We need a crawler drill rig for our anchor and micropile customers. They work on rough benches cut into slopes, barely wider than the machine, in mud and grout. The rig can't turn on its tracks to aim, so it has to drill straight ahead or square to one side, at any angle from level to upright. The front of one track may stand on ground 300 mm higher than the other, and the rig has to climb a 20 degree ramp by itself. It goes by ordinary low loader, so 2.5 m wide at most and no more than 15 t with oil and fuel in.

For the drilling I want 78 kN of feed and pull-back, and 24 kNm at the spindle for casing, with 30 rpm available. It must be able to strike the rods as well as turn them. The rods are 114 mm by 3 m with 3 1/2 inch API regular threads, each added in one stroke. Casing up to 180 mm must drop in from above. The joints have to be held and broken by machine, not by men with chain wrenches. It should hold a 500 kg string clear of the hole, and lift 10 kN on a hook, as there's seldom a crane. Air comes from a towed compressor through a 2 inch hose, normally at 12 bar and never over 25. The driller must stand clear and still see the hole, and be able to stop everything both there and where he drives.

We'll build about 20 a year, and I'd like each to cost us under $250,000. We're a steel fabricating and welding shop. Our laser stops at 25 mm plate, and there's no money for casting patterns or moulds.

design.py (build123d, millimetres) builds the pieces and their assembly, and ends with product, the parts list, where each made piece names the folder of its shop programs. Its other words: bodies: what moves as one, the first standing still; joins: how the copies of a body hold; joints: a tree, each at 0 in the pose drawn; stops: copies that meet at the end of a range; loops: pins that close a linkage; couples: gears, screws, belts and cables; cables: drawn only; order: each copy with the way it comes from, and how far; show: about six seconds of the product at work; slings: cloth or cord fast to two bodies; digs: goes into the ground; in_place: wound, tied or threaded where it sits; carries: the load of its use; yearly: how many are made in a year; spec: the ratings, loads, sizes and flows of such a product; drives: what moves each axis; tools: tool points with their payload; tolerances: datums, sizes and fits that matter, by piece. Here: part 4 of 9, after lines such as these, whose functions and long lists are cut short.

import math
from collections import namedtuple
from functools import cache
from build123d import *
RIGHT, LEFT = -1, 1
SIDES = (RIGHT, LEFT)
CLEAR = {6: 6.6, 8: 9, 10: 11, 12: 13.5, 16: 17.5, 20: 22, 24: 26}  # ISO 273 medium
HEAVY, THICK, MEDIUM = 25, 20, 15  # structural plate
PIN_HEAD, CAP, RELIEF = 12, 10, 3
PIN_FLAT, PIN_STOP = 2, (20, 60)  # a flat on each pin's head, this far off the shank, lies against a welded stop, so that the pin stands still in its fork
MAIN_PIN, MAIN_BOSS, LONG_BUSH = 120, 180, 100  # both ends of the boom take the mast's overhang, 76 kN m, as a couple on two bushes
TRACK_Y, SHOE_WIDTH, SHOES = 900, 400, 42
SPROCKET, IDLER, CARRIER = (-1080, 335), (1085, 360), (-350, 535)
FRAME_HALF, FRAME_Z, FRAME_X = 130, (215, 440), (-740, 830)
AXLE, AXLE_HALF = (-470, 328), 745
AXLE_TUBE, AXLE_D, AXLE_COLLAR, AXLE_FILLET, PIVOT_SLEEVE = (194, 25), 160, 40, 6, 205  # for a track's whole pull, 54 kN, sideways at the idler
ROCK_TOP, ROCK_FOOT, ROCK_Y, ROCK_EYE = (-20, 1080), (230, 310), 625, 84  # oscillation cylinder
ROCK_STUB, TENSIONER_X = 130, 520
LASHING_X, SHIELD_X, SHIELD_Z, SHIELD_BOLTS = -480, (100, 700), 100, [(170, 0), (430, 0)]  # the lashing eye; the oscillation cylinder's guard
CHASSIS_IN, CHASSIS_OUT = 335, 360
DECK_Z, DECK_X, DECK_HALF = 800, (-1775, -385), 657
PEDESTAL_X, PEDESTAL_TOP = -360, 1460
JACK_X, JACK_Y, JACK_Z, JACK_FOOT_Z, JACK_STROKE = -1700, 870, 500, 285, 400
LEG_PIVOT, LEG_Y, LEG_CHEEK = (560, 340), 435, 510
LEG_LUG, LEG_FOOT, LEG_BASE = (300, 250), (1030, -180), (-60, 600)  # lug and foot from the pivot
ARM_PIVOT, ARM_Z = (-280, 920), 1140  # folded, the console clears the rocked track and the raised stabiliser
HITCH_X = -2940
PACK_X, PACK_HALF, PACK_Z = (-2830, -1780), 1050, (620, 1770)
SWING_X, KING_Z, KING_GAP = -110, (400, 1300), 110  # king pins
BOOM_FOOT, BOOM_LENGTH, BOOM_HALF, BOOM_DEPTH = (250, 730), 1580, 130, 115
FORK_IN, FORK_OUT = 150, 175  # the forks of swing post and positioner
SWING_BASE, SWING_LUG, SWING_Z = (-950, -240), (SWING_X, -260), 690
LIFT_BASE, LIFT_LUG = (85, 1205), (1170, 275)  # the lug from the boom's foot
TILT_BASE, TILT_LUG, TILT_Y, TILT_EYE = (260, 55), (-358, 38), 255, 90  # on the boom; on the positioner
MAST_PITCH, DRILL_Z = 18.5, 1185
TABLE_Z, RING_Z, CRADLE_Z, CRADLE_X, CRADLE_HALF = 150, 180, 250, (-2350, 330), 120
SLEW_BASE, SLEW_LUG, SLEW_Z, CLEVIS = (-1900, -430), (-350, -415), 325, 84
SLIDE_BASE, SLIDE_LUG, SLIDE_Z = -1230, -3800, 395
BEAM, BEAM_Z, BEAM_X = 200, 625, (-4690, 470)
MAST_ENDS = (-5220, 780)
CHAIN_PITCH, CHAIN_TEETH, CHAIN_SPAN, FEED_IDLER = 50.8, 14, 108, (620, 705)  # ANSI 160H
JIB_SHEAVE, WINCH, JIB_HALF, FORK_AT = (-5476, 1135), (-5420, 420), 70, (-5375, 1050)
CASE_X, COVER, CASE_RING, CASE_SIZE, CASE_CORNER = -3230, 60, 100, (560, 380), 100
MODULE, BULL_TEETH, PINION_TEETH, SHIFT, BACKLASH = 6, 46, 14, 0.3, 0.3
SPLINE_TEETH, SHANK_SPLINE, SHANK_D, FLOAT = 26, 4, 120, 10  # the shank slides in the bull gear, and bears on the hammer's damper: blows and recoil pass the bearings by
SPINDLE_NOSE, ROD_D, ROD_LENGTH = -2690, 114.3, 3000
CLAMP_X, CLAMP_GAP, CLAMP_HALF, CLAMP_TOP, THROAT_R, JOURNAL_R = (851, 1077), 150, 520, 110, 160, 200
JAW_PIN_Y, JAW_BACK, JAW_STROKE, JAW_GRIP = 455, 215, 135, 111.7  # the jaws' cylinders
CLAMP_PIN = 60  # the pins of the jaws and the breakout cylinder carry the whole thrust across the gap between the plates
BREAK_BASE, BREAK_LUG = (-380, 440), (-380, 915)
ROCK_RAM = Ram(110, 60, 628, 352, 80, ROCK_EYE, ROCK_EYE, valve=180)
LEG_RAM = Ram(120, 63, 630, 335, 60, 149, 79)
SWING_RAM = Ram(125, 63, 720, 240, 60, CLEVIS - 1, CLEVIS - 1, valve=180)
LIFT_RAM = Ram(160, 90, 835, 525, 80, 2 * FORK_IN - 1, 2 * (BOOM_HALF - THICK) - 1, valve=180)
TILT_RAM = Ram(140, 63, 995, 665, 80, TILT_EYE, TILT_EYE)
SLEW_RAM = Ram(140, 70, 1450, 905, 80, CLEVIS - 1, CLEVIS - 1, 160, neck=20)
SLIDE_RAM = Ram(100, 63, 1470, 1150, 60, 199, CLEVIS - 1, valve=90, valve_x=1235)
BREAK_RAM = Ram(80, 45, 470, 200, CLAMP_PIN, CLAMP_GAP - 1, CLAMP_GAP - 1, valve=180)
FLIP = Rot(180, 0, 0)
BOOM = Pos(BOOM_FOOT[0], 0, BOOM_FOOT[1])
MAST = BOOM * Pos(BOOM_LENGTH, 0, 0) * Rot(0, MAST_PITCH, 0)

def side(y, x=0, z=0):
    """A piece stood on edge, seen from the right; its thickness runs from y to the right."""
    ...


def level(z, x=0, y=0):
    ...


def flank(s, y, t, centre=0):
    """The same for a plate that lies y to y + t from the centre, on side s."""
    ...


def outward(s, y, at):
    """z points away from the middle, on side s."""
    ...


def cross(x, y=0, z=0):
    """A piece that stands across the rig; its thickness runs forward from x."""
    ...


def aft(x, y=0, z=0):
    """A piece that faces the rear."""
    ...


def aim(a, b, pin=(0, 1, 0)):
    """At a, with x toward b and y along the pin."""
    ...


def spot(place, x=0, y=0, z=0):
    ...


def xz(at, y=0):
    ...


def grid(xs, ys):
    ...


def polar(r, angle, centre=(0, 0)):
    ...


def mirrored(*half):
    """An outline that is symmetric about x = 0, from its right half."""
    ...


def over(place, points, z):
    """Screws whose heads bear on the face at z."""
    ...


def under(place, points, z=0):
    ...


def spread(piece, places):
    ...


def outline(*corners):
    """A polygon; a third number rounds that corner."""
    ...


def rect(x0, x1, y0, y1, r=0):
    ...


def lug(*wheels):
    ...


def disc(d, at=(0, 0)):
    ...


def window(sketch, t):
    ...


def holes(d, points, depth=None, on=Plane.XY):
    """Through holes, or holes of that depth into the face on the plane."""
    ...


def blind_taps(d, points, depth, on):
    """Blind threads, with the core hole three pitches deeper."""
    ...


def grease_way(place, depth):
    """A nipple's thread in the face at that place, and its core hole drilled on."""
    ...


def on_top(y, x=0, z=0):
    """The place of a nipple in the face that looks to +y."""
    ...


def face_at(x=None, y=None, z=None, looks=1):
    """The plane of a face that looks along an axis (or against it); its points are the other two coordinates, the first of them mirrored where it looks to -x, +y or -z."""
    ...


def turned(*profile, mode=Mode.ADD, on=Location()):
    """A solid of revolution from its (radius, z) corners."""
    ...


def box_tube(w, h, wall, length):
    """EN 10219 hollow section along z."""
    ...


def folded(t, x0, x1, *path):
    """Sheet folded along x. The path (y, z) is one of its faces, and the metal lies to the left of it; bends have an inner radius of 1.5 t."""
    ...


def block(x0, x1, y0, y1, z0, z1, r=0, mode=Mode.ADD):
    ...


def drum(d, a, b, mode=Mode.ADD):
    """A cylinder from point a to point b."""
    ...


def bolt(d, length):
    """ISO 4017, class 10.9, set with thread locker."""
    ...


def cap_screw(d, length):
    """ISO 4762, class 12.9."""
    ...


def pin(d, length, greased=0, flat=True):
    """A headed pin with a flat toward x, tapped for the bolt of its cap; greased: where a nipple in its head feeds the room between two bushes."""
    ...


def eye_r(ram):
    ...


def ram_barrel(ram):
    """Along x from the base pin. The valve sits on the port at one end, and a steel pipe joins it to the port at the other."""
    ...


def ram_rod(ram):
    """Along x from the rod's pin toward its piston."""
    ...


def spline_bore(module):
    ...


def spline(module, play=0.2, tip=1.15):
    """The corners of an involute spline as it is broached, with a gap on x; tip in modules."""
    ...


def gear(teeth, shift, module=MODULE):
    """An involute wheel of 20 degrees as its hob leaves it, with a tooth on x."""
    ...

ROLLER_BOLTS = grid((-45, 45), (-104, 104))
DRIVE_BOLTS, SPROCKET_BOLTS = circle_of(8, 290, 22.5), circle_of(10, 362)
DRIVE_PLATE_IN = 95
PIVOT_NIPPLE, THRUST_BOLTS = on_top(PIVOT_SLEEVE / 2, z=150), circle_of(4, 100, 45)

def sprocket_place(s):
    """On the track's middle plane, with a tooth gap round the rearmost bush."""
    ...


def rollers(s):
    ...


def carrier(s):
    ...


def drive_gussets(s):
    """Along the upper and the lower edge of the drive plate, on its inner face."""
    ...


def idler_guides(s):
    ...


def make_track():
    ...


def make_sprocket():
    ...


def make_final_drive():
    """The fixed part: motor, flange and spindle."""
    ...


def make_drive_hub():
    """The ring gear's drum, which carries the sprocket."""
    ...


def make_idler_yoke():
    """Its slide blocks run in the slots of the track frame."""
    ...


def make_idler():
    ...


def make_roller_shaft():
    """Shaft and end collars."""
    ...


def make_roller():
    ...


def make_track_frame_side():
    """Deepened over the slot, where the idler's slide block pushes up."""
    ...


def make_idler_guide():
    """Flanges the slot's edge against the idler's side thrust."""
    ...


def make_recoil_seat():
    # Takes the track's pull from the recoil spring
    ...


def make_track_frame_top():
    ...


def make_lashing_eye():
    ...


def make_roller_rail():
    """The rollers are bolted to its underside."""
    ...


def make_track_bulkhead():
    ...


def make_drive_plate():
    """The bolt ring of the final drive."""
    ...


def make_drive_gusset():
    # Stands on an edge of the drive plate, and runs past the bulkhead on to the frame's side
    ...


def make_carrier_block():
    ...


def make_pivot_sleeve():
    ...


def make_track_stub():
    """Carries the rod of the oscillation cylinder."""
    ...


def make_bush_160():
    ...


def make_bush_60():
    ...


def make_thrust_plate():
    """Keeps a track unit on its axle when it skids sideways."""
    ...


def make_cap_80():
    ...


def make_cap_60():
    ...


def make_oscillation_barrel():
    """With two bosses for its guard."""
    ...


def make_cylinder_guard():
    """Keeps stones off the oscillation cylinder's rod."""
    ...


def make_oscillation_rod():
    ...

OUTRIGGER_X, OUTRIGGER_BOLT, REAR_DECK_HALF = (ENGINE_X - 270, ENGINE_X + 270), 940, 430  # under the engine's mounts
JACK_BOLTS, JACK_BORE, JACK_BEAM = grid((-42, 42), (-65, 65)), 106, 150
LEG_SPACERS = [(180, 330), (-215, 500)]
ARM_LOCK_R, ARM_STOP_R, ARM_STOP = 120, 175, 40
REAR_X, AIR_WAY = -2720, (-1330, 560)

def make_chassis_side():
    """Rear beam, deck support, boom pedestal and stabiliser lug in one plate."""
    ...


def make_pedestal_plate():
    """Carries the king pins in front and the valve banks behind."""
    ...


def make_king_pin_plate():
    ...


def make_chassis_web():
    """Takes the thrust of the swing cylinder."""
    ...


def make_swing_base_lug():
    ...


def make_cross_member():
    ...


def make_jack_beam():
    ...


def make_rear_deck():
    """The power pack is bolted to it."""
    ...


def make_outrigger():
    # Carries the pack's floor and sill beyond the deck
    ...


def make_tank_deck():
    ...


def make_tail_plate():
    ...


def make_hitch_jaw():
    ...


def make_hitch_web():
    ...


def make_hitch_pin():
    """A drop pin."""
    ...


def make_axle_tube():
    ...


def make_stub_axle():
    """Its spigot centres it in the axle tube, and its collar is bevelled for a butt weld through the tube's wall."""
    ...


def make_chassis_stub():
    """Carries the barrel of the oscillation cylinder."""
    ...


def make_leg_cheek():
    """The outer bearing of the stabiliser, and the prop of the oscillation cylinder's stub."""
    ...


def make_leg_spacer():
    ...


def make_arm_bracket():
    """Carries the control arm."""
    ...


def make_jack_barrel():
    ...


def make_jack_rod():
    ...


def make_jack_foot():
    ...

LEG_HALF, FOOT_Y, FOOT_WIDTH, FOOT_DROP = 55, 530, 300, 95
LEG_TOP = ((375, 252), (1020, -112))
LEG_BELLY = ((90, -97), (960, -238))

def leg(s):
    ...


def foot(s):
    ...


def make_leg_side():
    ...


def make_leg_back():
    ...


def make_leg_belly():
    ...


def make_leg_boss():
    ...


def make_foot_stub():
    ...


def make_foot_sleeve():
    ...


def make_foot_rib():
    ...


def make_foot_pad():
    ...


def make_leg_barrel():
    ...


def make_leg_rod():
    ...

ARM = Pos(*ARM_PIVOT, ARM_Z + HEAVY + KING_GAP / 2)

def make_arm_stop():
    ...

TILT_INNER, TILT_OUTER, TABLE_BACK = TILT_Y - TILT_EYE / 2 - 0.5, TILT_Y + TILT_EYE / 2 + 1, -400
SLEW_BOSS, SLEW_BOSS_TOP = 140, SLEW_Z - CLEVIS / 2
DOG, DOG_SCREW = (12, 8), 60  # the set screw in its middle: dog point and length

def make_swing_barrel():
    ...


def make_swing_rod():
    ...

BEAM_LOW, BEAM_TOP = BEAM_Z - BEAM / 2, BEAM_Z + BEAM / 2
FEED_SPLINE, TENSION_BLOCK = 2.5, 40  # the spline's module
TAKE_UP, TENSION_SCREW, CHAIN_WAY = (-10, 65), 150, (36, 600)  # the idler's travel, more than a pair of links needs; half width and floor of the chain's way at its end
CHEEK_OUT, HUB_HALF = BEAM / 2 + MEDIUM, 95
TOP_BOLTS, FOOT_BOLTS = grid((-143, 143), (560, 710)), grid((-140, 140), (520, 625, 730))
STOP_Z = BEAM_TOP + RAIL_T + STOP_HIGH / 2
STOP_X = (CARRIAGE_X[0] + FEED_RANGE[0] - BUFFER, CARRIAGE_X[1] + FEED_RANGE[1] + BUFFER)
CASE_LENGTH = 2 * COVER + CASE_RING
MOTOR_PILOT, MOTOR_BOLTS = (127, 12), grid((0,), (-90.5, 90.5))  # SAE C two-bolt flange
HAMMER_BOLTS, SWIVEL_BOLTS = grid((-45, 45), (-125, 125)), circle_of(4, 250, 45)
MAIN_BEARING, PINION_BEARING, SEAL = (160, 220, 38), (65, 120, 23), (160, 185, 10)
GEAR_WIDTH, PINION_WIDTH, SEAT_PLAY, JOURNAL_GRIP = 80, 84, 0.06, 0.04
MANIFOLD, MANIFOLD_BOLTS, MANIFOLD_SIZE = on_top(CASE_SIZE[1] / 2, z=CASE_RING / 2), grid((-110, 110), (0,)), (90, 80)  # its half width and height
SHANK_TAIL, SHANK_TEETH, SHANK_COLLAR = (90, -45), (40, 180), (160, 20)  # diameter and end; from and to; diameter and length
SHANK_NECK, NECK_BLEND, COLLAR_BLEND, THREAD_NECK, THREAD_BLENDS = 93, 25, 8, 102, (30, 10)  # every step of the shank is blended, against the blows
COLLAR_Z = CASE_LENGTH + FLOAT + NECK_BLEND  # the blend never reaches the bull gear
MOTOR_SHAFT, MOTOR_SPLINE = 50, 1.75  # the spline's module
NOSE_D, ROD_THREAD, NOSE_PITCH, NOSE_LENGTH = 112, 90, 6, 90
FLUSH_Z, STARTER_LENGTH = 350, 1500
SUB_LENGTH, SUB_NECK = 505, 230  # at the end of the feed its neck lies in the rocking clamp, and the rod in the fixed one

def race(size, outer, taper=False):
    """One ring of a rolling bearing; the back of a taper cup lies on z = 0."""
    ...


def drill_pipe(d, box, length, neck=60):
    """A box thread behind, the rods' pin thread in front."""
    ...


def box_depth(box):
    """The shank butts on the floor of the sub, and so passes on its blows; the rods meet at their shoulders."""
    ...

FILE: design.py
@cache
def make_pinion():
    """Its journals run in roller bearings; the motor's shaft is splined into it."""
    with BuildPart() as part:
        r, w, gap = (PINION_BEARING[0] + JOURNAL_GRIP) / 2, PINION_BEARING[2], (CASE_RING - PINION_WIDTH) / 2
        bore = spline_bore(MOTOR_SPLINE) / 2
        half = [(bore, 1 - w), (bore + 1, -w), (r - 1, -w), (r, 1 - w), (r, 0), (36, 0)]
        turned(*half, *((q, CASE_RING - z) for q, z in reversed(half)))
        extrude(Pos(0, 0, gap) * Face(gear(PINION_TEETH, SHIFT).outer_wire(), [Wire.make_circle(r)]), PINION_WIDTH, dir=(0, 0, 1))
        window(level(-w) * outline(*spline(MOTOR_SPLINE)), CASE_RING + 2 * w)
    return part.part


def make_spindle_bearing_cup():
    return race(MAIN_BEARING, True, taper=True)


def make_spindle_bearing_cone():
    return race(MAIN_BEARING, False, taper=True)


def make_pinion_bearing_outer():
    return race(PINION_BEARING, True)


def make_pinion_bearing_inner():
    return race(PINION_BEARING, False)


def make_spindle_seal():
    with BuildPart() as part:
        turned((SEAL[0] / 2 - 0.4, 2), (SEAL[0] / 2 + 5, 0), (SEAL[1] / 2, 0), (SEAL[1] / 2, SEAL[2] - 1), (SEAL[1] / 2 - 3, SEAL[2] - 1), (SEAL[1] / 2 - 3, 3), (SEAL[0] / 2 + 5, 3), (SEAL[0] / 2 - 0.4, 7))
    return part.part


def make_rotation_motor():
    with BuildPart() as part:
        extrude(lug((*MOTOR_BOLTS[0], 18), (0, 0, 66), (*MOTOR_BOLTS[1], 18), (0, 0, 66)), -20)
        bore = MOTOR_SHAFT / 2 + 0.1
        turned((bore, 10), (MOTOR_PILOT[0] / 2 - 0.05, 10), (MOTOR_PILOT[0] / 2 - 0.05, -20), (55, -20), (55, -90), (70, -105), (70, -240), (62, -245), (62, -280), (0, -280), (0, -80), (35.1, -80), (35.1, -49.8), (bore, -49.8))
        holes(2 * bore, [(0, 0)], 60)
        holes(CLEAR[16], MOTOR_BOLTS, 20)
    return part.part


def make_rotation_motor_shaft():
    with BuildPart() as part:
        start = -PINION_BEARING[2] - 1
        drum(MOTOR_SHAFT, (0, 0, -79.8 - COVER), (0, 0, start))
        drum(70, (0, 0, -79.8 - COVER), (0, 0, -50 - COVER))
        extrude(level(start) * outline(*spline(MOTOR_SPLINE, -0.05, 1)), 80)
    return part.part


def make_rotation_manifold():
    # Its lever sets the motors all in parallel, or two pairs in series for twice the speed at half the torque
    with BuildPart() as part:
        half, high = MANIFOLD_SIZE
        block(-125, 125, -45, 45, 0, 15, r=8)
        block(-half, half, -45, 45, 15, high, r=6)
        drum(36, (55, 0, high), (55, 0, high + 20))
        drum(12, (55, 0, high + 12), (55, -95, high + 40))
        holes(CLEAR[12], MANIFOLD_BOLTS, 15, face_at(z=15))
    return part.part


def make_hammer():
    with BuildPart() as part:
        block(-72, 72, -150, 150, -30, 0, r=20)
        block(-75, 75, -85, 85, -330, -30, r=15)
        block(-68, 68, -72, 72, -720, -330, r=18)
        turned((0, -790), (40, -790), (55, -770), (55, -720), (0, -720))
        turned((0, 85), (45, 85), (45, 110), (70, 135), (70, 175), (35, 205), (0, 205), on=Pos(0, 0, -200) * Rot(-90, 0, 0))  # accumulator
        holes(CLEAR[16], HAMMER_BOLTS, 30)
        holes(SHANK_TAIL[0] + 0.2, [(0, 0)], FLOAT - SHANK_TAIL[1])  # the guide bush; its floor is the damper's thrust ring, through which the piston strikes
    return part.part


def make_flushing_swivel():
    with BuildPart() as part:
        z, seat = FLUSH_Z - FLOAT / 2 - CASE_LENGTH, COLLAR_Z + SHANK_COLLAR[1] - CASE_LENGTH
        turned((60.2, seat + COLLAR_BLEND), (SHANK_D / 2 + COLLAR_BLEND, seat), (SHANK_COLLAR[0] / 2 + 1, seat), (SHANK_COLLAR[0] / 2 + 1, 0), (142, 0), (142, 18), (97, 18), (97, 35), (105, 45), (105, 190), (85, 215), (85, 260), (60.2, 260), (60.2, z + 22), (75, z + 22), (75, z - 22), (60.2, z - 22))
        drum(70, (0, 90, z), (0, 150, z))
        drum(10, (0, 90, 28), (0, 110, 28))  # its nipple greases the thrust ring and the shank's splines
        drum(40, (0, 65, z), (0, 150, z), Mode.SUBTRACT)
        holes(CLEAR[12], SWIVEL_BOLTS)
    return part.part


def make_saver_sub():
    with BuildPart() as part:
        drill_pipe(150, NOSE_D, SUB_LENGTH, SUB_NECK)
    return part.part


def make_drill_rod():
    with BuildPart() as part:
        drill_pipe(ROD_D, ROD_THREAD, ROD_LENGTH)
        drum(ROD_D - 17.6, (0, 0, 200), (0, 0, ROD_LENGTH - 100), Mode.SUBTRACT)
    return part.part


def make_starter_rod():
    with BuildPart() as part:
        end = STARTER_LENGTH
        turned((ROD_THREAD / 2, 0), (ROD_D / 2, 0), (ROD_D / 2, end - 130), (75, end - 100), (75, end - 50), (25, end), (25, box_depth(ROD_THREAD)), (ROD_THREAD / 2, box_depth(ROD_THREAD)))
    return part.part


# ---------------------------------------------------------------- clamps and mast foot
FOOT_X = (MAST_ENDS[1] + 2 * THICK + HEAVY, 1880)
CLAMP_SPAN = CLAMP_GAP + 2 * HEAVY
JAW_HALF, JAW_DEPTH, JAW_V, JAW_TENON = 70, 70, 30, (50, 10)
JAW_WIDE, JAW_HIGH, JAW_END = CLAMP_GAP / 2 - 0.5, JAW_HALF - 0.5, JAW_PIN_Y - 45
JAW_PINS, JAW_VALVE = grid((-JAW_PIN_Y, JAW_PIN_Y), (0,)), JAW_PIN_Y + 80
HORN, HORN_NIPPLES, HORN_WAY = 340, [on_top(CLAMP_TOP, s * 190, HEAVY / 2) for s in SIDES], 60
BREAK_ANGLE = 25


def clamp_plates(k):
    return [MAST * cross(CLAMP_X[k] + dx, 0, DRILL_Z) for dx in (0, HEAVY + CLAMP_GAP)]


def jaw_place(k, s):
    """On the drill line; x points toward that jaw's cylinder, y along the mast."""
    return MAST * Pos(CLAMP_X[k] + CLAMP_SPAN / 2, 0, DRILL_Z) * Rot(0, 0, 90 * s)


def fixed_plate(throat):
    low, seat = BEAM_Z - 40 - DRILL_Z, BEAM_TOP - DRILL_Z
    half = [(BEAM / 2 + 0.2, seat), (BEAM / 2 + 0.2, low), (165, low), (190, -330, 150), (CLAMP_HALF, -70, 70), (CLAMP_HALF, CLAMP_TOP, 70)]
    extrude(outline(*mirrored(*half)), HEAVY)
    holes(2 * throat, [(0, 0)])
    holes(CLAMP_PIN, JAW_PINS)


def make_foot_flange():
    with BuildPart() as part:
        extrude(rect(-170, 170, 485, 765, 15), THICK)
        holes(20, FOOT_BOLTS)
    return part.part


def make_foot_beam():
    with BuildPart() as part:
        box_tube(BEAM, BEAM, 10, FOOT_X[1] - FOOT_X[0])
    return part.part


def make_mast_shoe():
    """Bears on the wall or the ground."""
    with BuildPart() as part:
        extrude(rect(-160, 160, 465, 790, 25), HEAVY)
    return part.part


def make_shoe_claw():
    with BuildPart() as part:
        x = FOOT_X[1]
        extrude(outline((x - 330, BEAM_TOP), (x, BEAM_TOP), (x, 785), (x - 250, 785)), THICK)
    return part.part


def make_clamp_bearer():
    """The rear bearing of the rocking clamp, held between the flanges; its horns hold the clamp down against the cylinder."""
    with BuildPart() as part:
        extrude(outline(*mirrored((170, 485 - DRILL_Z, 15), (170, -400, 60), (HORN, -140, 120), (HORN, CLAMP_TOP, 15))), HEAVY)
        holes(2 * JOURNAL_R + 1, [(0, 0)])
        window(rect(-CHAIN_WAY[0], CHAIN_WAY[0], CHAIN_WAY[1] - DRILL_Z, 2 * FEED_IDLER[1] - CHAIN_WAY[1] - DRILL_Z, 15), HEAVY)
        holes(CLEAR[20], [(y, z - DRILL_Z) for y, z in FOOT_BOLTS])
        for place in HORN_NIPPLES:
            grease_way(place, HORN_WAY)
    return part.part


def make_fixed_clamp_back():
    """Also the front bearing of the rocking clamp."""
    with BuildPart() as part:
        fixed_plate(JOURNAL_R + 0.5)
        for place in HORN_NIPPLES:
            grease_way(place, HORN_WAY)
    return part.part


def make_fixed_clamp_front():
    with BuildPart() as part:
        fixed_plate(THROAT_R)
    return part.part


def make_rocking_clamp_plate():
    with BuildPart() as part:
        extrude(outline(*mirrored((170, -315, 350), (420, -200, 250), (CLAMP_HALF, -40, 120), (CLAMP_HALF, CLAMP_TOP, 70))), HEAVY)
        ear = (BREAK_LUG[0], BREAK_LUG[1] - DRILL_Z)
        extrude(lug((*ear, eye_r(BREAK_RAM)), (-230, -230), (-420, -120)), HEAVY)
        holes(2 * THROAT_R, [(0, 0)])
        holes(CLAMP_PIN, [*JAW_PINS, ear])
    return part.part


def make_clamp_collar():
    """Doubles the plate under the throat, which the jaws try to spread."""
    r = JOURNAL_R + 110
    with BuildPart() as part:
        extrude(disc(2 * r), HEAVY)
        holes(2 * THROAT_R, [(0, 0)])
        window(rect(-r, r, CLAMP_TOP, r), HEAVY)
    return part.part


def make_clamp_journal():
    # Open at the top for the rods, and so long that it lies under both horns through the whole stroke
    horn = round(math.degrees(math.asin(CLAMP_TOP / JOURNAL_R)))
    with BuildPart() as part:
        extrude(disc(2 * JOURNAL_R), HEAVY)
        holes(2 * THROAT_R, [(0, 0)])
        window(outline((0, 0), *(polar(2 * JOURNAL_R, a) for a in (horn + BREAK_ANGLE, 90, 180 - horn))), HEAVY)
    return part.part


def make_jaw_guide():
    with BuildPart() as part:
        extrude(rect(150, 400, -CLAMP_GAP / 2, CLAMP_GAP / 2), HEAVY)
    return part.part


def make_lifting_eye():
    with BuildPart() as part:
        extrude(lug((-55, 0), (55, 0), (0, 85, 48)), MEDIUM)
        holes(56, [(0, 85)])
    return part.part


def make_breakout_bracket():
    with BuildPart() as part:
        y, z = BREAK_BASE
        extrude(lug((-BEAM / 2, BEAM_LOW + 20), (-BEAM / 2, BEAM_TOP - 20), (y, z, eye_r(BREAK_RAM))), HEAVY)
        holes(CLAMP_PIN, [BREAK_BASE])
    return part.part


def make_jaw_barrel():
    """Slides between the guides, which take the torque off the rod."""
    with BuildPart() as part:
        block(JAW_BACK, JAW_END, -JAW_WIDE, JAW_WIDE, -JAW_HIGH, JAW_HIGH)
        block(JAW_BACK - JAW_TENON[1], JAW_BACK, -JAW_WIDE, JAW_WIDE, 0.1 - JAW_TENON[0] / 2, JAW_TENON[0] / 2 - 0.1)
        drum(110, (JAW_BACK + 22, 0, 0), (JAW_BACK + 40 + JAW_STROKE, 0, 0), Mode.SUBTRACT)
        drum(60.2, (JAW_BACK + 40, 0, 0), (JAW_END, 0, 0), Mode.SUBTRACT)
        holes(16, [(0, 0)], 28, face_at(x=JAW_BACK - JAW_TENON[1], looks=-1))
    return part.part


def make_jaw_rod():
    """Pinned to the clamp; the oil goes in through it, past a pilot-operated check valve. That keeps the grip when a hose bursts or the engine stops, and the accumulator follows the dies as they bed in."""
    with BuildPart() as part:
        block(JAW_END + 2, JAW_PIN_Y + 45, -JAW_WIDE, JAW_WIDE, -45, 45, r=10)
        block(JAW_PIN_Y + 45, JAW_VALVE, -40, 40, -45, 45, r=4)
        turned((0, 45), (12, 45), (12, 52), (32, 58, 15), (32, 106, 20), (0, 106), on=Pos(JAW_PIN_Y + 20, 0))
        drum(60, (JAW_BACK + 22, 0, 0), (JAW_END + 2, 0, 0))
        drum(109.8, (JAW_BACK + 22, 0, 0), (JAW_BACK + 40, 0, 0))
        holes(CLAMP_PIN, [(JAW_PIN_Y, 0)], on=Plane.XZ)
    return part.part


def make_jaw_die():
    """A stepped vee, whose edges bite the rod; z = 0 bears on the cylinder, whose tenon takes the torque."""
    with BuildPart() as part:
        steps = [p for k in range(5, 0, -1) for p in ((13 * k + 4.5, JAW_DEPTH - JAW_V + 7.5 * (k - 1)), (13 * k - 8.5, JAW_DEPTH - JAW_V + 7.5 * (k - 1)))][:-1]
        groove = [(JAW_TENON[0] / 2, JAW_TENON[1]), (JAW_TENON[0] / 2, 0)]
        extrude(side(JAW_WIDE) * outline(*mirrored(*groove, (JAW_HIGH, 0), *steps)), 2 * JAW_WIDE)
        holes(CLEAR[16], [(0, 0)])
        holes(26, [(0, 0)], 17, face_at(z=JAW_DEPTH - JAW_V))
    return part.part


def make_jaw_screw():
    return cap_screw(16, 35)


def make_breakout_barrel():
    return ram_barrel(BREAK_RAM)


def make_breakout_rod():
    return ram_rod(BREAK_RAM)


# ---------------------------------------------------------------- winch and jib
JIB_X = MAST_ENDS[0] - 2 * THICK
WINCH_BOLTS = grid((-110, 110), (300, 470))
FORK_BOLTS, FORK_STEP, FORK_ROLLER, FORK_LEAN = (55, 185), 65, 440, 6  # a second pair of holes sets the rest a step lower
JIB_BACK = ((JIB_X - 80, 640), (JIB_X - 222, 970))
FORK = MAST * Pos(*xz(FORK_AT)) * Rot(0, FORK_LEAN, 0)


def make_jib_base():
    with BuildPart() as part:
        extrude(outline(*mirrored((170, 255, 15), (170, 760, 30), (90, 860, 15))), THICK)
        holes(16, TOP_BOLTS)
        holes(CLEAR[12], WINCH_BOLTS)
    return part.part


def make_jib_side():
    with BuildPart() as part:
        extrude(outline((JIB_X, 615), (JIB_X - 92, 615, 20), (-5500, 962), (-5585, 1150, 50), (-5535, 1240, 60), (-5335, 1280, 20), (-5325, 1050), (JIB_X, 850)), 12)
        holes(40, [JIB_SHEAVE])
        holes(12, [polar(z, 90 - FORK_LEAN, FORK_AT) for z in FORK_BOLTS])
    return part.part


def make_jib_web():
    with BuildPart() as part:
        extrude(rect(0, round(math.dist(*JIB_BACK)), 12 - JIB_HALF, JIB_HALF - 12), 8)
    return part.part


def make_jib_cap():
    """A hood over the sheave."""
    with BuildPart() as part:
        folded(8, 12 - JIB_HALF, JIB_HALF - 12, (-5345, 1273), (-5531, 1235), (-5572, 1163))
    return part.part


def make_sheave():
    with BuildPart() as part:
        half = [(20, 56.5), (21, 57.5), (35, 57.5), (35, 20), (75, 20), (75, 6), (63, 6)]
        turned(*half, *((r, -z) for r, z in reversed(half)))
    return part.part


def make_winch_frame():
    with BuildPart() as part:
        foot = JIB_X - WINCH[0]
        for y in (-140, 160):
            extrude(side(y) * lug((0, 0, 150), (foot, -150), (foot, 120)), 20)
        block(foot - 20, foot, -160, 160, -150, 120)
        drum(80, (0, -150, 0), (0, 150, 0))
        turned((0, 160), (105, 160), (100, 172), (30, 172), (28, 182), (0, 182), on=Rot(90, 0, 0))
        turned((0, 160), (85, 160), (85, 215), (55, 225), (55, 330), (0, 330), on=Rot(-90, 0, 0))
        for x, z in (polar(165, 170), polar(165, 235)):
            drum(36, (x, -160, z), (x, 160, z))
        holes(12, [(y, z - WINCH[1]) for y, z in WINCH_BOLTS], 20, face_at(x=foot))
    return part.part


def make_winch_drum():
    with BuildPart() as part:
        half = [(40.1, 139.5), (135, 139.5), (135, 128), (112, 128)]
        turned(*half, *((r, -z) for r, z in reversed(half)))
    return part.part


def make_fork_arm():
    """One side of the rest for long rods."""
    with BuildPart() as part:
        knee = FORK_ROLLER + 70
        folded(10, -42, 42, polar(470, 70, (JIB_HALF, knee)), (JIB_HALF, knee), (JIB_HALF, 0))
        holes(CLEAR[12], grid((0,), [z + step for z in FORK_BOLTS for step in (0, FORK_STEP)]), on=Plane.XZ)
        holes(CLEAR[16], [(0, FORK_ROLLER)], on=Plane.XZ)
    return part.part


def make_fork_saddle():
    with BuildPart() as part:
        r = 45
        turned((0, 0), (r - 2, 0), (r, 2), (r, 2 * JIB_HALF - 2), (r - 2, 2 * JIB_HALF), (0, 2 * JIB_HALF))
        for z, looks in ((0, -1), (2 * JIB_HALF, 1)):
            blind_taps(16, [(0, 0)], 30, face_at(z=z, looks=looks))
    return part.part


# ---------------------------------------------------------------- where the cylinders stand
X, Y, Z = Vector(1, 0, 0), Vector(0, 1, 0), Vector(0, 0, 1)
ALONG, NORMAL = spot(MAST, 1) - spot(MAST), spot(MAST, z=1) - spot(MAST)
HAND = {RIGHT: "right", LEFT: "left"}
Stand = namedtuple("Stand", "ram base tip pin")

STANDS = {
    **{f"{HAND[s]} oscillation": Stand(ROCK_RAM, Vector(xz(ROCK_TOP, s * ROCK_Y)), Vector(xz(ROCK_FOOT, s * ROCK_Y)), Y) for s in SIDES},
    **{f"{HAND[s]} stabiliser": Stand(LEG_RAM, Vector(xz(LEG_BASE, s * LEG_Y)), spot(leg(s), *xz(LEG_LUG)), Y) for s in SIDES},
    **{f"{HAND[s]} tilt": Stand(TILT_RAM, spot(BOOM, *xz(TILT_BASE, s * TILT_Y)), spot(MAST, *xz(TILT_LUG, s * TILT_Y)), Y) for s in SIDES},
    "boom swing": Stand(SWING_RAM, Vector(*SWING_BASE, SWING_Z), Vector(*SWING_LUG, SWING_Z), Z),
    "boom lift": Stand(LIFT_RAM, Vector(xz(LIFT_BASE)), spot(BOOM, *xz(LIFT_LUG)), Y),
    "mast swing": Stand(SLEW_RAM, spot(MAST, *SLEW_BASE, SLEW_Z), spot(MAST, *SLEW_LUG, SLEW_Z), NORMAL),
    "mast slide": Stand(SLIDE_RAM, spot(MAST, SLIDE_BASE, 0, SLIDE_Z), spot(MAST, SLIDE_LUG, 0, SLIDE_Z), Y),
    "breakout": Stand(BREAK_RAM, *(spot(MAST, CLAMP_X[0] + CLAMP_SPAN / 2, *at) for at in (BREAK_BASE, BREAK_LUG)), ALONG),
}
CLEVIS_Z = (-CLEVIS / 2 - HEAVY, CLEVIS / 2)
SHIELD_WAY = (Vector(xz(ROCK_FOOT)) - Vector(xz(ROCK_TOP))).normalized().cross(Y)


def barrel_at(name):
    return aim(STANDS[name].base, STANDS[name].tip, STANDS[name].pin)


def rod_at(name):
    return aim(STANDS[name].tip, STANDS[name].base, STANDS[name].pin)


def seats(place, length):
    """The two bushes of a boss."""
    return [place * FLIP, place * Pos(0, 0, length)]


# ---------------------------------------------------------------- pins
Pin = namedtuple("Pin", "at d")  # where its head bears, turned so that its flat looks toward the stop
PINS = {
    "swing base": Pin(level(SWING_Z + CLEVIS / 2 + HEAVY, *SWING_BASE) * FLIP * Rot(0, 0, 180), 60),
    "right leg": Pin(outward(RIGHT, LEG_CHEEK + THICK, LEG_PIVOT) * FLIP, 60),
    "right leg base": Pin(outward(RIGHT, LEG_CHEEK + THICK, LEG_BASE) * FLIP, 60),
    "right leg lug": Pin(leg(RIGHT) * outward(RIGHT, LEG_HALF, LEG_LUG) * FLIP * Rot(0, 0, 90), 60),
    "left leg": Pin(outward(LEFT, LEG_CHEEK + THICK, LEG_PIVOT) * FLIP, 60),
    "left leg base": Pin(outward(LEFT, LEG_CHEEK + THICK, LEG_BASE) * FLIP, 60),
    "left leg lug": Pin(leg(LEFT) * outward(LEFT, LEG_HALF, LEG_LUG) * FLIP * Rot(0, 0, 270), 60),
    "arm": Pin(ARM * level(KING_GAP / 2 + HEAVY) * FLIP, 80),
    "lift base": Pin(side(FORK_OUT, *LIFT_BASE), 80),
    "lower king": Pin(level(KING_Z[0], SWING_X), 80),
    "upper king": Pin(level(KING_Z[1] + KING_GAP + 2 * HEAVY, SWING_X) * FLIP, 80),
    "swing lug": Pin(level(SWING_Z + CLEVIS / 2 + HEAVY, *SWING_LUG) * FLIP, 60),
    "boom foot": Pin(BOOM * side(FORK_OUT), MAIN_PIN),
    "lift lug": Pin(BOOM * side(BOOM_HALF, *LIFT_LUG) * Rot(0, 0, 270), 80),
    "slew base": Pin(MAST * level(SLEW_Z + CLEVIS / 2 + HEAVY, *SLEW_BASE) * FLIP * Rot(0, 0, 270), 80),
    "slew lug": Pin(MAST * level(TABLE_Z, *SLEW_LUG) * Rot(0, 0, 270), 80),
    "slide base": Pin(MAST * side(CRADLE_HALF, SLIDE_BASE, SLIDE_Z), 60),
    "tilt": Pin(MAST * side(FORK_OUT), MAIN_PIN),
    "right tilt lug": Pin(MAST * outward(RIGHT, FORK_IN, TILT_LUG), 80),
    "left tilt lug": Pin(MAST * outward(LEFT, FORK_IN, TILT_LUG), 80),
    "feed idler": Pin(MAST * side(CHEEK_OUT + TENSION_BLOCK, *FEED_IDLER), 60),
    "right fixed jaw": Pin(clamp_plates(1)[0] * Pos(RIGHT * JAW_PIN_Y, 0) * Rot(0, 0, 180), CLAMP_PIN),
    "left fixed jaw": Pin(clamp_plates(1)[0] * Pos(LEFT * JAW_PIN_Y, 0), CLAMP_PIN),
    "right rocking jaw": Pin(clamp_plates(0)[0] * Pos(RIGHT * JAW_PIN_Y, 0, CLAMP_SPAN) * FLIP, CLAMP_PIN),
    "left rocking jaw": Pin(clamp_plates(0)[0] * Pos(LEFT * JAW_PIN_Y, 0, CLAMP_SPAN) * FLIP * Rot(0, 0, 180), CLAMP_PIN),
    "breakout base": Pin(MAST * cross(CLAMP_X[0], *BREAK_BASE) * Rot(0, 0, 45), CLAMP_PIN),
    "breakout lug": Pin(MAST * cross(CLAMP_X[0], *BREAK_LUG) * Rot(0, 0, 90), CLAMP_PIN),
    "sheave": Pin(MAST * side(JIB_HALF, *JIB_SHEAVE) * Rot(0, 0, 180), 40),
    "slide lug": Pin(MAST * side(CLEVIS / 2 + HEAVY, SLIDE_LUG, SLIDE_Z) * Rot(0, 0, 90), 60),
}
PIN_STOPS = [at * Pos(d / 2 + PIN_FLAT + 0.5, 0, -PIN_HEAD) for at, d in PINS.values()]
BLOCK_STOPS = [MAST * flank(s, CHEEK_OUT, PIN_HEAD) * Pos(FEED_IDLER[0] + 38, FEED_IDLER[1] - 50.5) * Rot(0, 0, -90) for s in SIDES]  # the tension blocks slide on them, and can't turn
FEED_STOPS = [MAST * Pos(x, 0, STOP_Z) * Rot(0, 0, way) * Rot(turn, 0, 0) for x, way in zip(STOP_X, (0, 180)) for turn in (0, 180)]


def make_pin_40x140():
    return pin(40, 2 * JIB_HALF, greased=JIB_HALF)


def make_pin_60x110():
    return pin(60, 2 * LEG_HALF)


def make_pin_60x134():
    return pin(60, CLEVIS + 2 * HEAVY)


def make_pin_60x195():
    return pin(60, LEG_CHEEK + THICK - CHASSIS_IN, greased=85)


def make_pin_60x200():
    return pin(CLAMP_PIN, CLAMP_SPAN)


def make_pin_60x240():
    return pin(60, 2 * CRADLE_HALF)


def make_pin_60x310():
    return pin(60, 2 * (CHEEK_OUT + TENSION_BLOCK))


def make_pin_80x134():
    return pin(80, CLEVIS + 2 * HEAVY)


def make_pin_80x160():
    return pin(80, KING_GAP + 2 * HEAVY, greased=KING_GAP / 2 + HEAVY)


def make_pin_80x176():
    return pin(80, TILT_OUTER + HEAVY - FORK_IN)


def make_pin_80x217():
    return pin(80, SLEW_BOSS_TOP + CLEVIS - TABLE_Z)


def make_pin_80x260():
    return pin(80, 2 * BOOM_HALF)


def make_pin_80x350():
    return pin(80, 2 * FORK_OUT, greased=85)


def make_pin_80x601():
    """Its head lies on a cylinder's eye, so a set screw in the sleeve keeps it still."""
    length = 2 * TILT_Y + TILT_EYE + 1
    blank = pin(80, length, flat=False)
    with BuildPart() as part:
        add(blank)
        holes(DOG[0] + 0.5, [(0, TILT_EYE + 1 + TILT_INNER)], DOG[1], face_at(y=40))
    return part.part


def make_pin_120x350():
    return pin(MAIN_PIN, 2 * FORK_OUT)


if __name__ == "__main__":
    assembly = Compound(children=[
        flank(RIGHT, CHASSIS_IN, HEAVY) * make_chassis_side(),  # Chassis side-1
        cross(PEDESTAL_X - HEAVY) * make_pedestal_plate(),  # Pedestal plate-1
        cross(SWING_BASE[0] - 100 - HEAVY) * make_chassis_web(),  # Chassis web-1
        *spread(make_swing_base_lug(), [level(SWING_Z + z) for z in CLEVIS_Z]),  # Swing base lug
        *spread(make_cross_member(), [side(CHASSIS_IN, x, z) for x, z in ((400, 330), (JACK_X, JACK_Z + JACK_BEAM / 2))]),  # Cross member
        *spread(make_king_pin_plate(), [level(z + dz) for z in KING_Z for dz in (0, HEAVY + KING_GAP)]),  # King pin plate
        flank(LEFT, CHASSIS_IN, HEAVY) * make_chassis_side(),  # Chassis side-2
        side(AXLE_HALF - AXLE_COLLAR, *AXLE) * make_axle_tube(),  # Axle tube-1
        *spread(make_stub_axle(), [outward(s, AXLE_HALF, AXLE) for s in SIDES]),  # Stub axle
        *spread(make_jack_beam(), [outward(s, CHASSIS_OUT, (JACK_X, JACK_Z + JACK_BEAM / 2)) * Rot(0, 0, 90 + 90 * s) for s in SIDES]),  # Jack beam
        *spread(make_leg_spacer(), [outward(s, CHASSIS_OUT, at) for s in SIDES for at in LEG_SPACERS]),  # Leg spacer
        *spread(make_leg_cheek(), [flank(s, LEG_CHEEK, THICK) for s in SIDES]),  # Leg cheek
        *spread(make_chassis_stub(), [outward(s, ROCK_Y - ROCK_EYE / 2 - 0.5, ROCK_TOP) for s in SIDES]),  # Chassis stub
        *spread(make_arm_bracket(), [level(ARM_Z + z) for z in (0, HEAVY + KING_GAP)]),  # Arm bracket
        level(ARM_Z + HEAVY, ARM_PIVOT[0], ARM_PIVOT[1] - ARM_STOP_R) * make_arm_stop(),  # Arm stop-1
        level(PACK_Z[0] - THICK) * make_rear_deck(),  # Rear deck-1
        *spread(make_outrigger(), [Pos(x, 0) * Rot(0, 0, 90 - 90 * s) * cross(-THICK / 2) for s in SIDES for x in OUTRIGGER_X]),  # Outrigger
        level(DECK_Z - THICK) * make_tank_deck(),  # Tank deck-1
        aft(REAR_X) * make_tail_plate(),  # Tail plate-1
        side(HEAVY / 2) * make_hitch_web(),  # Hitch web-1
        *spread(make_hitch_jaw(), [level(z) for z in (450, 585)]),  # Hitch jaw
        level(610, HITCH_X) * FLIP * make_hitch_pin(),  # Hitch pin-1
        barrel_at("boom swing") * make_swing_barrel(),  # Swing barrel-1
        rod_at("boom swing") * make_swing_rod(),  # Swing rod-1
        PINS["swing base"].at * make_pin_60x134(),  # Pin 60x134-1
        PINS["swing base"].at * level(CLEVIS + 2 * HEAVY) * make_cap_60(),  # Cap 60-1
        PINS["swing base"].at * level(CLEVIS + 2 * HEAVY) * level(CAP) * bolt(16, 35),  # Bolt M16x35-1
        leg(RIGHT) * flank(RIGHT, LEG_HALF - MEDIUM, MEDIUM) * make_leg_side(),  # Leg side-1
        leg(RIGHT) * aim(*map(xz, LEG_TOP)) * make_leg_back(),  # Leg back-1
        leg(RIGHT) * aim(*map(xz, LEG_BELLY)) * make_leg_belly(),  # Leg belly-1
        leg(RIGHT) * flank(LEFT, LEG_HALF - MEDIUM, MEDIUM) * make_leg_side(),  # Leg side-2
        leg(RIGHT) * side(70) * make_leg_boss(),  # Leg boss-1
        leg(RIGHT) * outward(RIGHT, FOOT_Y - LEG_Y, LEG_FOOT) * make_foot_stub(),  # Foot stub-1
        *spread(make_bush_60(), seats(leg(RIGHT) * side(70), 140)),  # Bush 60
        foot(RIGHT) * side((FOOT_WIDTH - 1) / 2) * make_foot_sleeve(),  # Foot sleeve-1
        *spread(make_foot_rib(), [foot(RIGHT) * side(y + MEDIUM / 2) for y in (-120, 0, 120)]),  # Foot rib
        foot(RIGHT) * level(-FOOT_DROP - MEDIUM) * make_foot_pad(),  # Foot pad-1
        foot(RIGHT) * outward(RIGHT, FOOT_WIDTH / 2, (0, 0)) * make_cap_80(),  # Cap 80-1
        foot(RIGHT) * outward(RIGHT, FOOT_WIDTH / 2, (0, 0)) * level(CAP) * bolt(16, 35),  # Bolt M16x35-2
        PINS["right leg"].at * make_pin_60x195(),  # Pin 60x195-1
        PINS["right leg"].at * level(LEG_CHEEK + THICK - CHASSIS_IN) * make_cap_60(),  # Cap 60-2
        PINS["right leg"].at * level(LEG_CHEEK + THICK - CHASSIS_IN) * level(CAP) * bolt(16, 35),  # Bolt M16x35-3
        barrel_at("right stabiliser") * make_leg_barrel(),  # Leg barrel-1
        rod_at("right stabiliser") * make_leg_rod(),  # Leg rod-1
        PINS["right leg base"].at * make_pin_60x195(),  # Pin 60x195-2
        PINS["right leg base"].at * level(LEG_CHEEK + THICK - CHASSIS_IN) * make_cap_60(),  # Cap 60-3
        PINS["right leg base"].at * level(LEG_CHEEK + THICK - CHASSIS_IN) * level(CAP) * bolt(16, 35),  # Bolt M16x35-4
        PINS["right leg lug"].at * make_pin_60x110(),  # Pin 60x110-1
        PINS["right leg lug"].at * level(2 * LEG_HALF) * make_cap_60(),  # Cap 60-4
        PINS["right leg lug"].at * level(2 * LEG_HALF) * level(CAP) * bolt(16, 35),  # Bolt M16x35-5
        Pos(JACK_X, RIGHT * JACK_Y, JACK_Z) * make_jack_barrel(),  # Jack barrel-1
        Pos(JACK_X, RIGHT * JACK_Y, JACK_FOOT_Z + 40) * make_jack_rod(),  # Jack rod-1
        *spread(bolt(12, 35), under(Pos(JACK_X, RIGHT * JACK_Y), JACK_BOLTS, JACK_Z - 20)),  # Bolt M12x35
        Pos(JACK_X, RIGHT * JACK_Y, JACK_FOOT_Z) * make_jack_foot(),  # Jack foot-1
        Pos(JACK_X, RIGHT * JACK_Y, JACK_FOOT_Z + 18) * FLIP * bolt(16, 50),  # Bolt M16x50-1
        flank(RIGHT, FRAME_HALF - MEDIUM, MEDIUM, RIGHT * TRACK_Y) * make_track_frame_side(),  # Track frame side-1
        level(FRAME_Z[1], 0, RIGHT * TRACK_Y) * make_track_frame_top(),  # Track frame top-1
        flank(LEFT, FRAME_HALF - MEDIUM, MEDIUM, RIGHT * TRACK_Y) * make_track_frame_side(),  # Track frame side-2
        *spread(make_roller_rail(), [level(FRAME_Z[0] - THICK, 0, RIGHT * TRACK_Y + 104), level(FRAME_Z[0], 0, RIGHT * TRACK_Y - 104) * FLIP]),  # Roller rail
        cross(FRAME_X[0] - THICK, RIGHT * TRACK_Y) * make_track_bulkhead(),  # Track bulkhead-1
        flank(RIGHT, TRACK_Y - DRIVE_PLATE_IN - HEAVY, HEAVY) * make_drive_plate(),  # Drive plate-1
        *spread(make_drive_gusset(), drive_gussets(RIGHT)),  # Drive gusset
        *spread(make_idler_guide(), idler_guides(RIGHT)),  # Idler guide
        flank(RIGHT, FRAME_HALF - MEDIUM, MEDIUM, RIGHT * TRACK_Y) * Pos(LASHING_X, FRAME_Z[1] + 10) * make_lashing_eye(),  # Lashing eye-1
        cross(TENSIONER_X - 30 - HEAVY, RIGHT * TRACK_Y) * make_recoil_seat(),  # Recoil seat-1
        *spread(make_carrier_block(), [aim(xz((CARRIER[0], 477.5), RIGHT * TRACK_Y + y), xz(CARRIER, RIGHT * TRACK_Y + y)) for y in (-104, 104)]),  # Carrier block
        outward(RIGHT, TRACK_Y - 150, AXLE) * make_pivot_sleeve(),  # Pivot sleeve-1
        outward(RIGHT, ROCK_Y + ROCK_EYE / 2 + 0.5, ROCK_FOOT) * FLIP * make_track_stub(),  # Track stub-1
        *spread(make_bush_160(), seats(outward(RIGHT, TRACK_Y - 150, AXLE), 300)),  # Bush 160
        Pos(*xz(IDLER, RIGHT * TRACK_Y)) * make_idler_yoke(),  # Idler yoke-1
        outward(RIGHT, TRACK_Y, IDLER) * make_idler(),  # Idler-1
        *spread(bolt(16, 40), [Pos(0, RIGHT * TRACK_Y) * outward(t, FRAME_HALF, (TENSIONER_X, IDLER[1])) for t in SIDES]),  # Bolt M16x40
        *spread(make_roller_shaft(), [*rollers(RIGHT), carrier(RIGHT)]),  # Roller shaft
        *spread(make_roller(), [*rollers(RIGHT), carrier(RIGHT)]),  # Roller
        *spread(bolt(12, 45), [place for roller in (*rollers(RIGHT), carrier(RIGHT)) for place in under(roller, ROLLER_BOLTS)]),  # Bolt M12x45
        outward(RIGHT, TRACK_Y, SPROCKET) * make_final_drive(),  # Final drive-1
        sprocket_place(RIGHT) * make_drive_hub(),  # Drive hub-1
        sprocket_place(RIGHT) * level(-17.5) * make_sprocket(),  # Sprocket-1
        *spread(bolt(16, 60), over(sprocket_place(RIGHT), SPROCKET_BOLTS, 17.5)),  # Bolt M16x60
        *spread(bolt(16, 45), under(outward(RIGHT, TRACK_Y, SPROCKET), DRIVE_BOLTS, -DRIVE_PLATE_IN - HEAVY)),  # Bolt M16x45
        side(RIGHT * TRACK_Y) * make_track(),  # Track-1
        barrel_at("right oscillation") * make_oscillation_barrel(),  # Oscillation barrel-1
        rod_at("right oscillation") * make_oscillation_rod(),  # Oscillation rod-1
        barrel_at("right oscillation") * make_cylinder_guard(),  # Cylinder guard-1
        *spread(bolt(8, 20), over(barrel_at("right oscillation"), SHIELD_BOLTS, SHIELD_Z)),  # Bolt M8x20
        outward(RIGHT, ROCK_Y - ROCK_EYE / 2 - 0.5, ROCK_FOOT) * FLIP * make_cap_80(),  # Cap 80-2
        outward(RIGHT, ROCK_Y - ROCK_EYE / 2 - 0.5, ROCK_FOOT) * FLIP * level(CAP) * bolt(16, 35),  # Bolt M16x35-6
        outward(RIGHT, AXLE_HALF + 310, AXLE) * make_thrust_plate(),  # Thrust plate-1
        *spread(bolt(20, 60), over(outward(RIGHT, AXLE_HALF + 310, AXLE), THRUST_BOLTS, HEAVY)),  # Bolt M20x60
        outward(RIGHT, ROCK_Y + ROCK_EYE / 2 + 0.5, ROCK_TOP) * make_cap_80(),  # Cap 80-3
        outward(RIGHT, ROCK_Y + ROCK_EYE / 2 + 0.5, ROCK_TOP) * level(CAP) * bolt(16, 35),  # Bolt M16x35-7
        leg(LEFT) * flank(RIGHT, LEG_HALF - MEDIUM, MEDIUM) * make_leg_side(),  # Leg side-3
        leg(LEFT) * aim(*map(xz, LEG_TOP)) * make_leg_back(),  # Leg back-2
        leg(LEFT) * aim(*map(xz, LEG_BELLY)) * make_leg_belly(),  # Leg belly-2
        leg(LEFT) * flank(LEFT, LEG_HALF - MEDIUM, MEDIUM) * make_leg_side(),  # Leg side-4
        leg(LEFT) * side(70) * make_leg_boss(),  # Leg boss-2
        leg(LEFT) * outward(LEFT, FOOT_Y - LEG_Y, LEG_FOOT) * make_foot_stub(),  # Foot stub-2
        *spread(make_bush_60(), seats(leg(LEFT) * side(70), 140)),  # Bush 60
        foot(LEFT) * side((FOOT_WIDTH - 1) / 2) * make_foot_sleeve(),  # Foot sleeve-2
        *spread(make_foot_rib(), [foot(LEFT) * side(y + MEDIUM / 2) for y in (-120, 0, 120)]),  # Foot rib
        foot(LEFT) * level(-FOOT_DROP - MEDIUM) * make_foot_pad(),  # Foot pad-2
        foot(LEFT) * outward(LEFT, FOOT_WIDTH / 2, (0, 0)) * make_cap_80(),  # Cap 80-4
        foot(LEFT) * outward(LEFT, FOOT_WIDTH / 2, (0, 0)) * level(CAP) * bolt(16, 35),  # Bolt M16x35-8
        PINS["left leg"].at * make_pin_60x195(),  # Pin 60x195-3
        PINS["left leg"].at * level(LEG_CHEEK + THICK - CHASSIS_IN) * make_cap_60(),  # Cap 60-5
        PINS["left leg"].at * level(LEG_CHEEK + THICK - CHASSIS_IN) * level(CAP) * bolt(16, 35),  # Bolt M16x35-9
        barrel_at("left stabiliser") * make_leg_barrel(),  # Leg barrel-2
        rod_at("left stabiliser") * make_leg_rod(),  # Leg rod-2
        PINS["left leg base"].at * make_pin_60x195(),  # Pin 60x195-4
        PINS["left leg base"].at * level(LEG_CHEEK + THICK - CHASSIS_IN) * make_cap_60(),  # Cap 60-6
        PINS["left leg base"].at * level(LEG_CHEEK + THICK - CHASSIS_IN) * level(CAP) * bolt(16, 35),  # Bolt M16x35-10
        PINS["left leg lug"].at * make_pin_60x110(),  # Pin 60x110-2
        PINS["left leg lug"].at * level(2 * LEG_HALF) * make_cap_60(),  # Cap 60-7
        PINS["left leg lug"].at * level(2 * LEG_HALF) * level(CAP) * bolt(16, 35),  # Bolt M16x35-11
        Pos(JACK_X, LEFT * JACK_Y, JACK_Z) * make_jack_barrel(),  # Jack barrel-2
        Pos(JACK_X, LEFT * JACK_Y, JACK_FOOT_Z + 40) * make_jack_rod(),  # Jack rod-2
        *spread(bolt(12, 35), under(Pos(JACK_X, LEFT * JACK_Y), JACK_BOLTS, JACK_Z - 20)),  # Bolt M12x35
        Pos(JACK_X, LEFT * JACK_Y, JACK_FOOT_Z) * make_jack_foot(),  # Jack foot-2
        Pos(JACK_X, LEFT * JACK_Y, JACK_FOOT_Z + 18) * FLIP * bolt(16, 50),  # Bolt M16x50-2
        flank(RIGHT, FRAME_HALF - MEDIUM, MEDIUM, LEFT * TRACK_Y) * make_track_frame_side(),  # Track frame side-3
        level(FRAME_Z[1], 0, LEFT * TRACK_Y) * make_track_frame_top(),  # Track frame top-2
        flank(LEFT, FRAME_HALF - MEDIUM, MEDIUM, LEFT * TRACK_Y) * make_track_frame_side(),  # Track frame side-4
        *spread(make_roller_rail(), [level(FRAME_Z[0] - THICK, 0, LEFT * TRACK_Y + 104), level(FRAME_Z[0], 0, LEFT * TRACK_Y - 104) * FLIP]),  # Roller rail
        cross(FRAME_X[0] - THICK, LEFT * TRACK_Y) * make_track_bulkhead(),  # Track bulkhead-2
        flank(LEFT, TRACK_Y - DRIVE_PLATE_IN - HEAVY, HEAVY) * make_drive_plate(),  # Drive plate-2
        *spread(make_drive_gusset(), drive_gussets(LEFT)),  # Drive gusset
        *spread(make_idler_guide(), idler_guides(LEFT)),  # Idler guide
        flank(LEFT, FRAME_HALF - MEDIUM, MEDIUM, LEFT * TRACK_Y) * Pos(LASHING_X, FRAME_Z[1] + 10) * make_lashing_eye(),  # Lashing eye-2
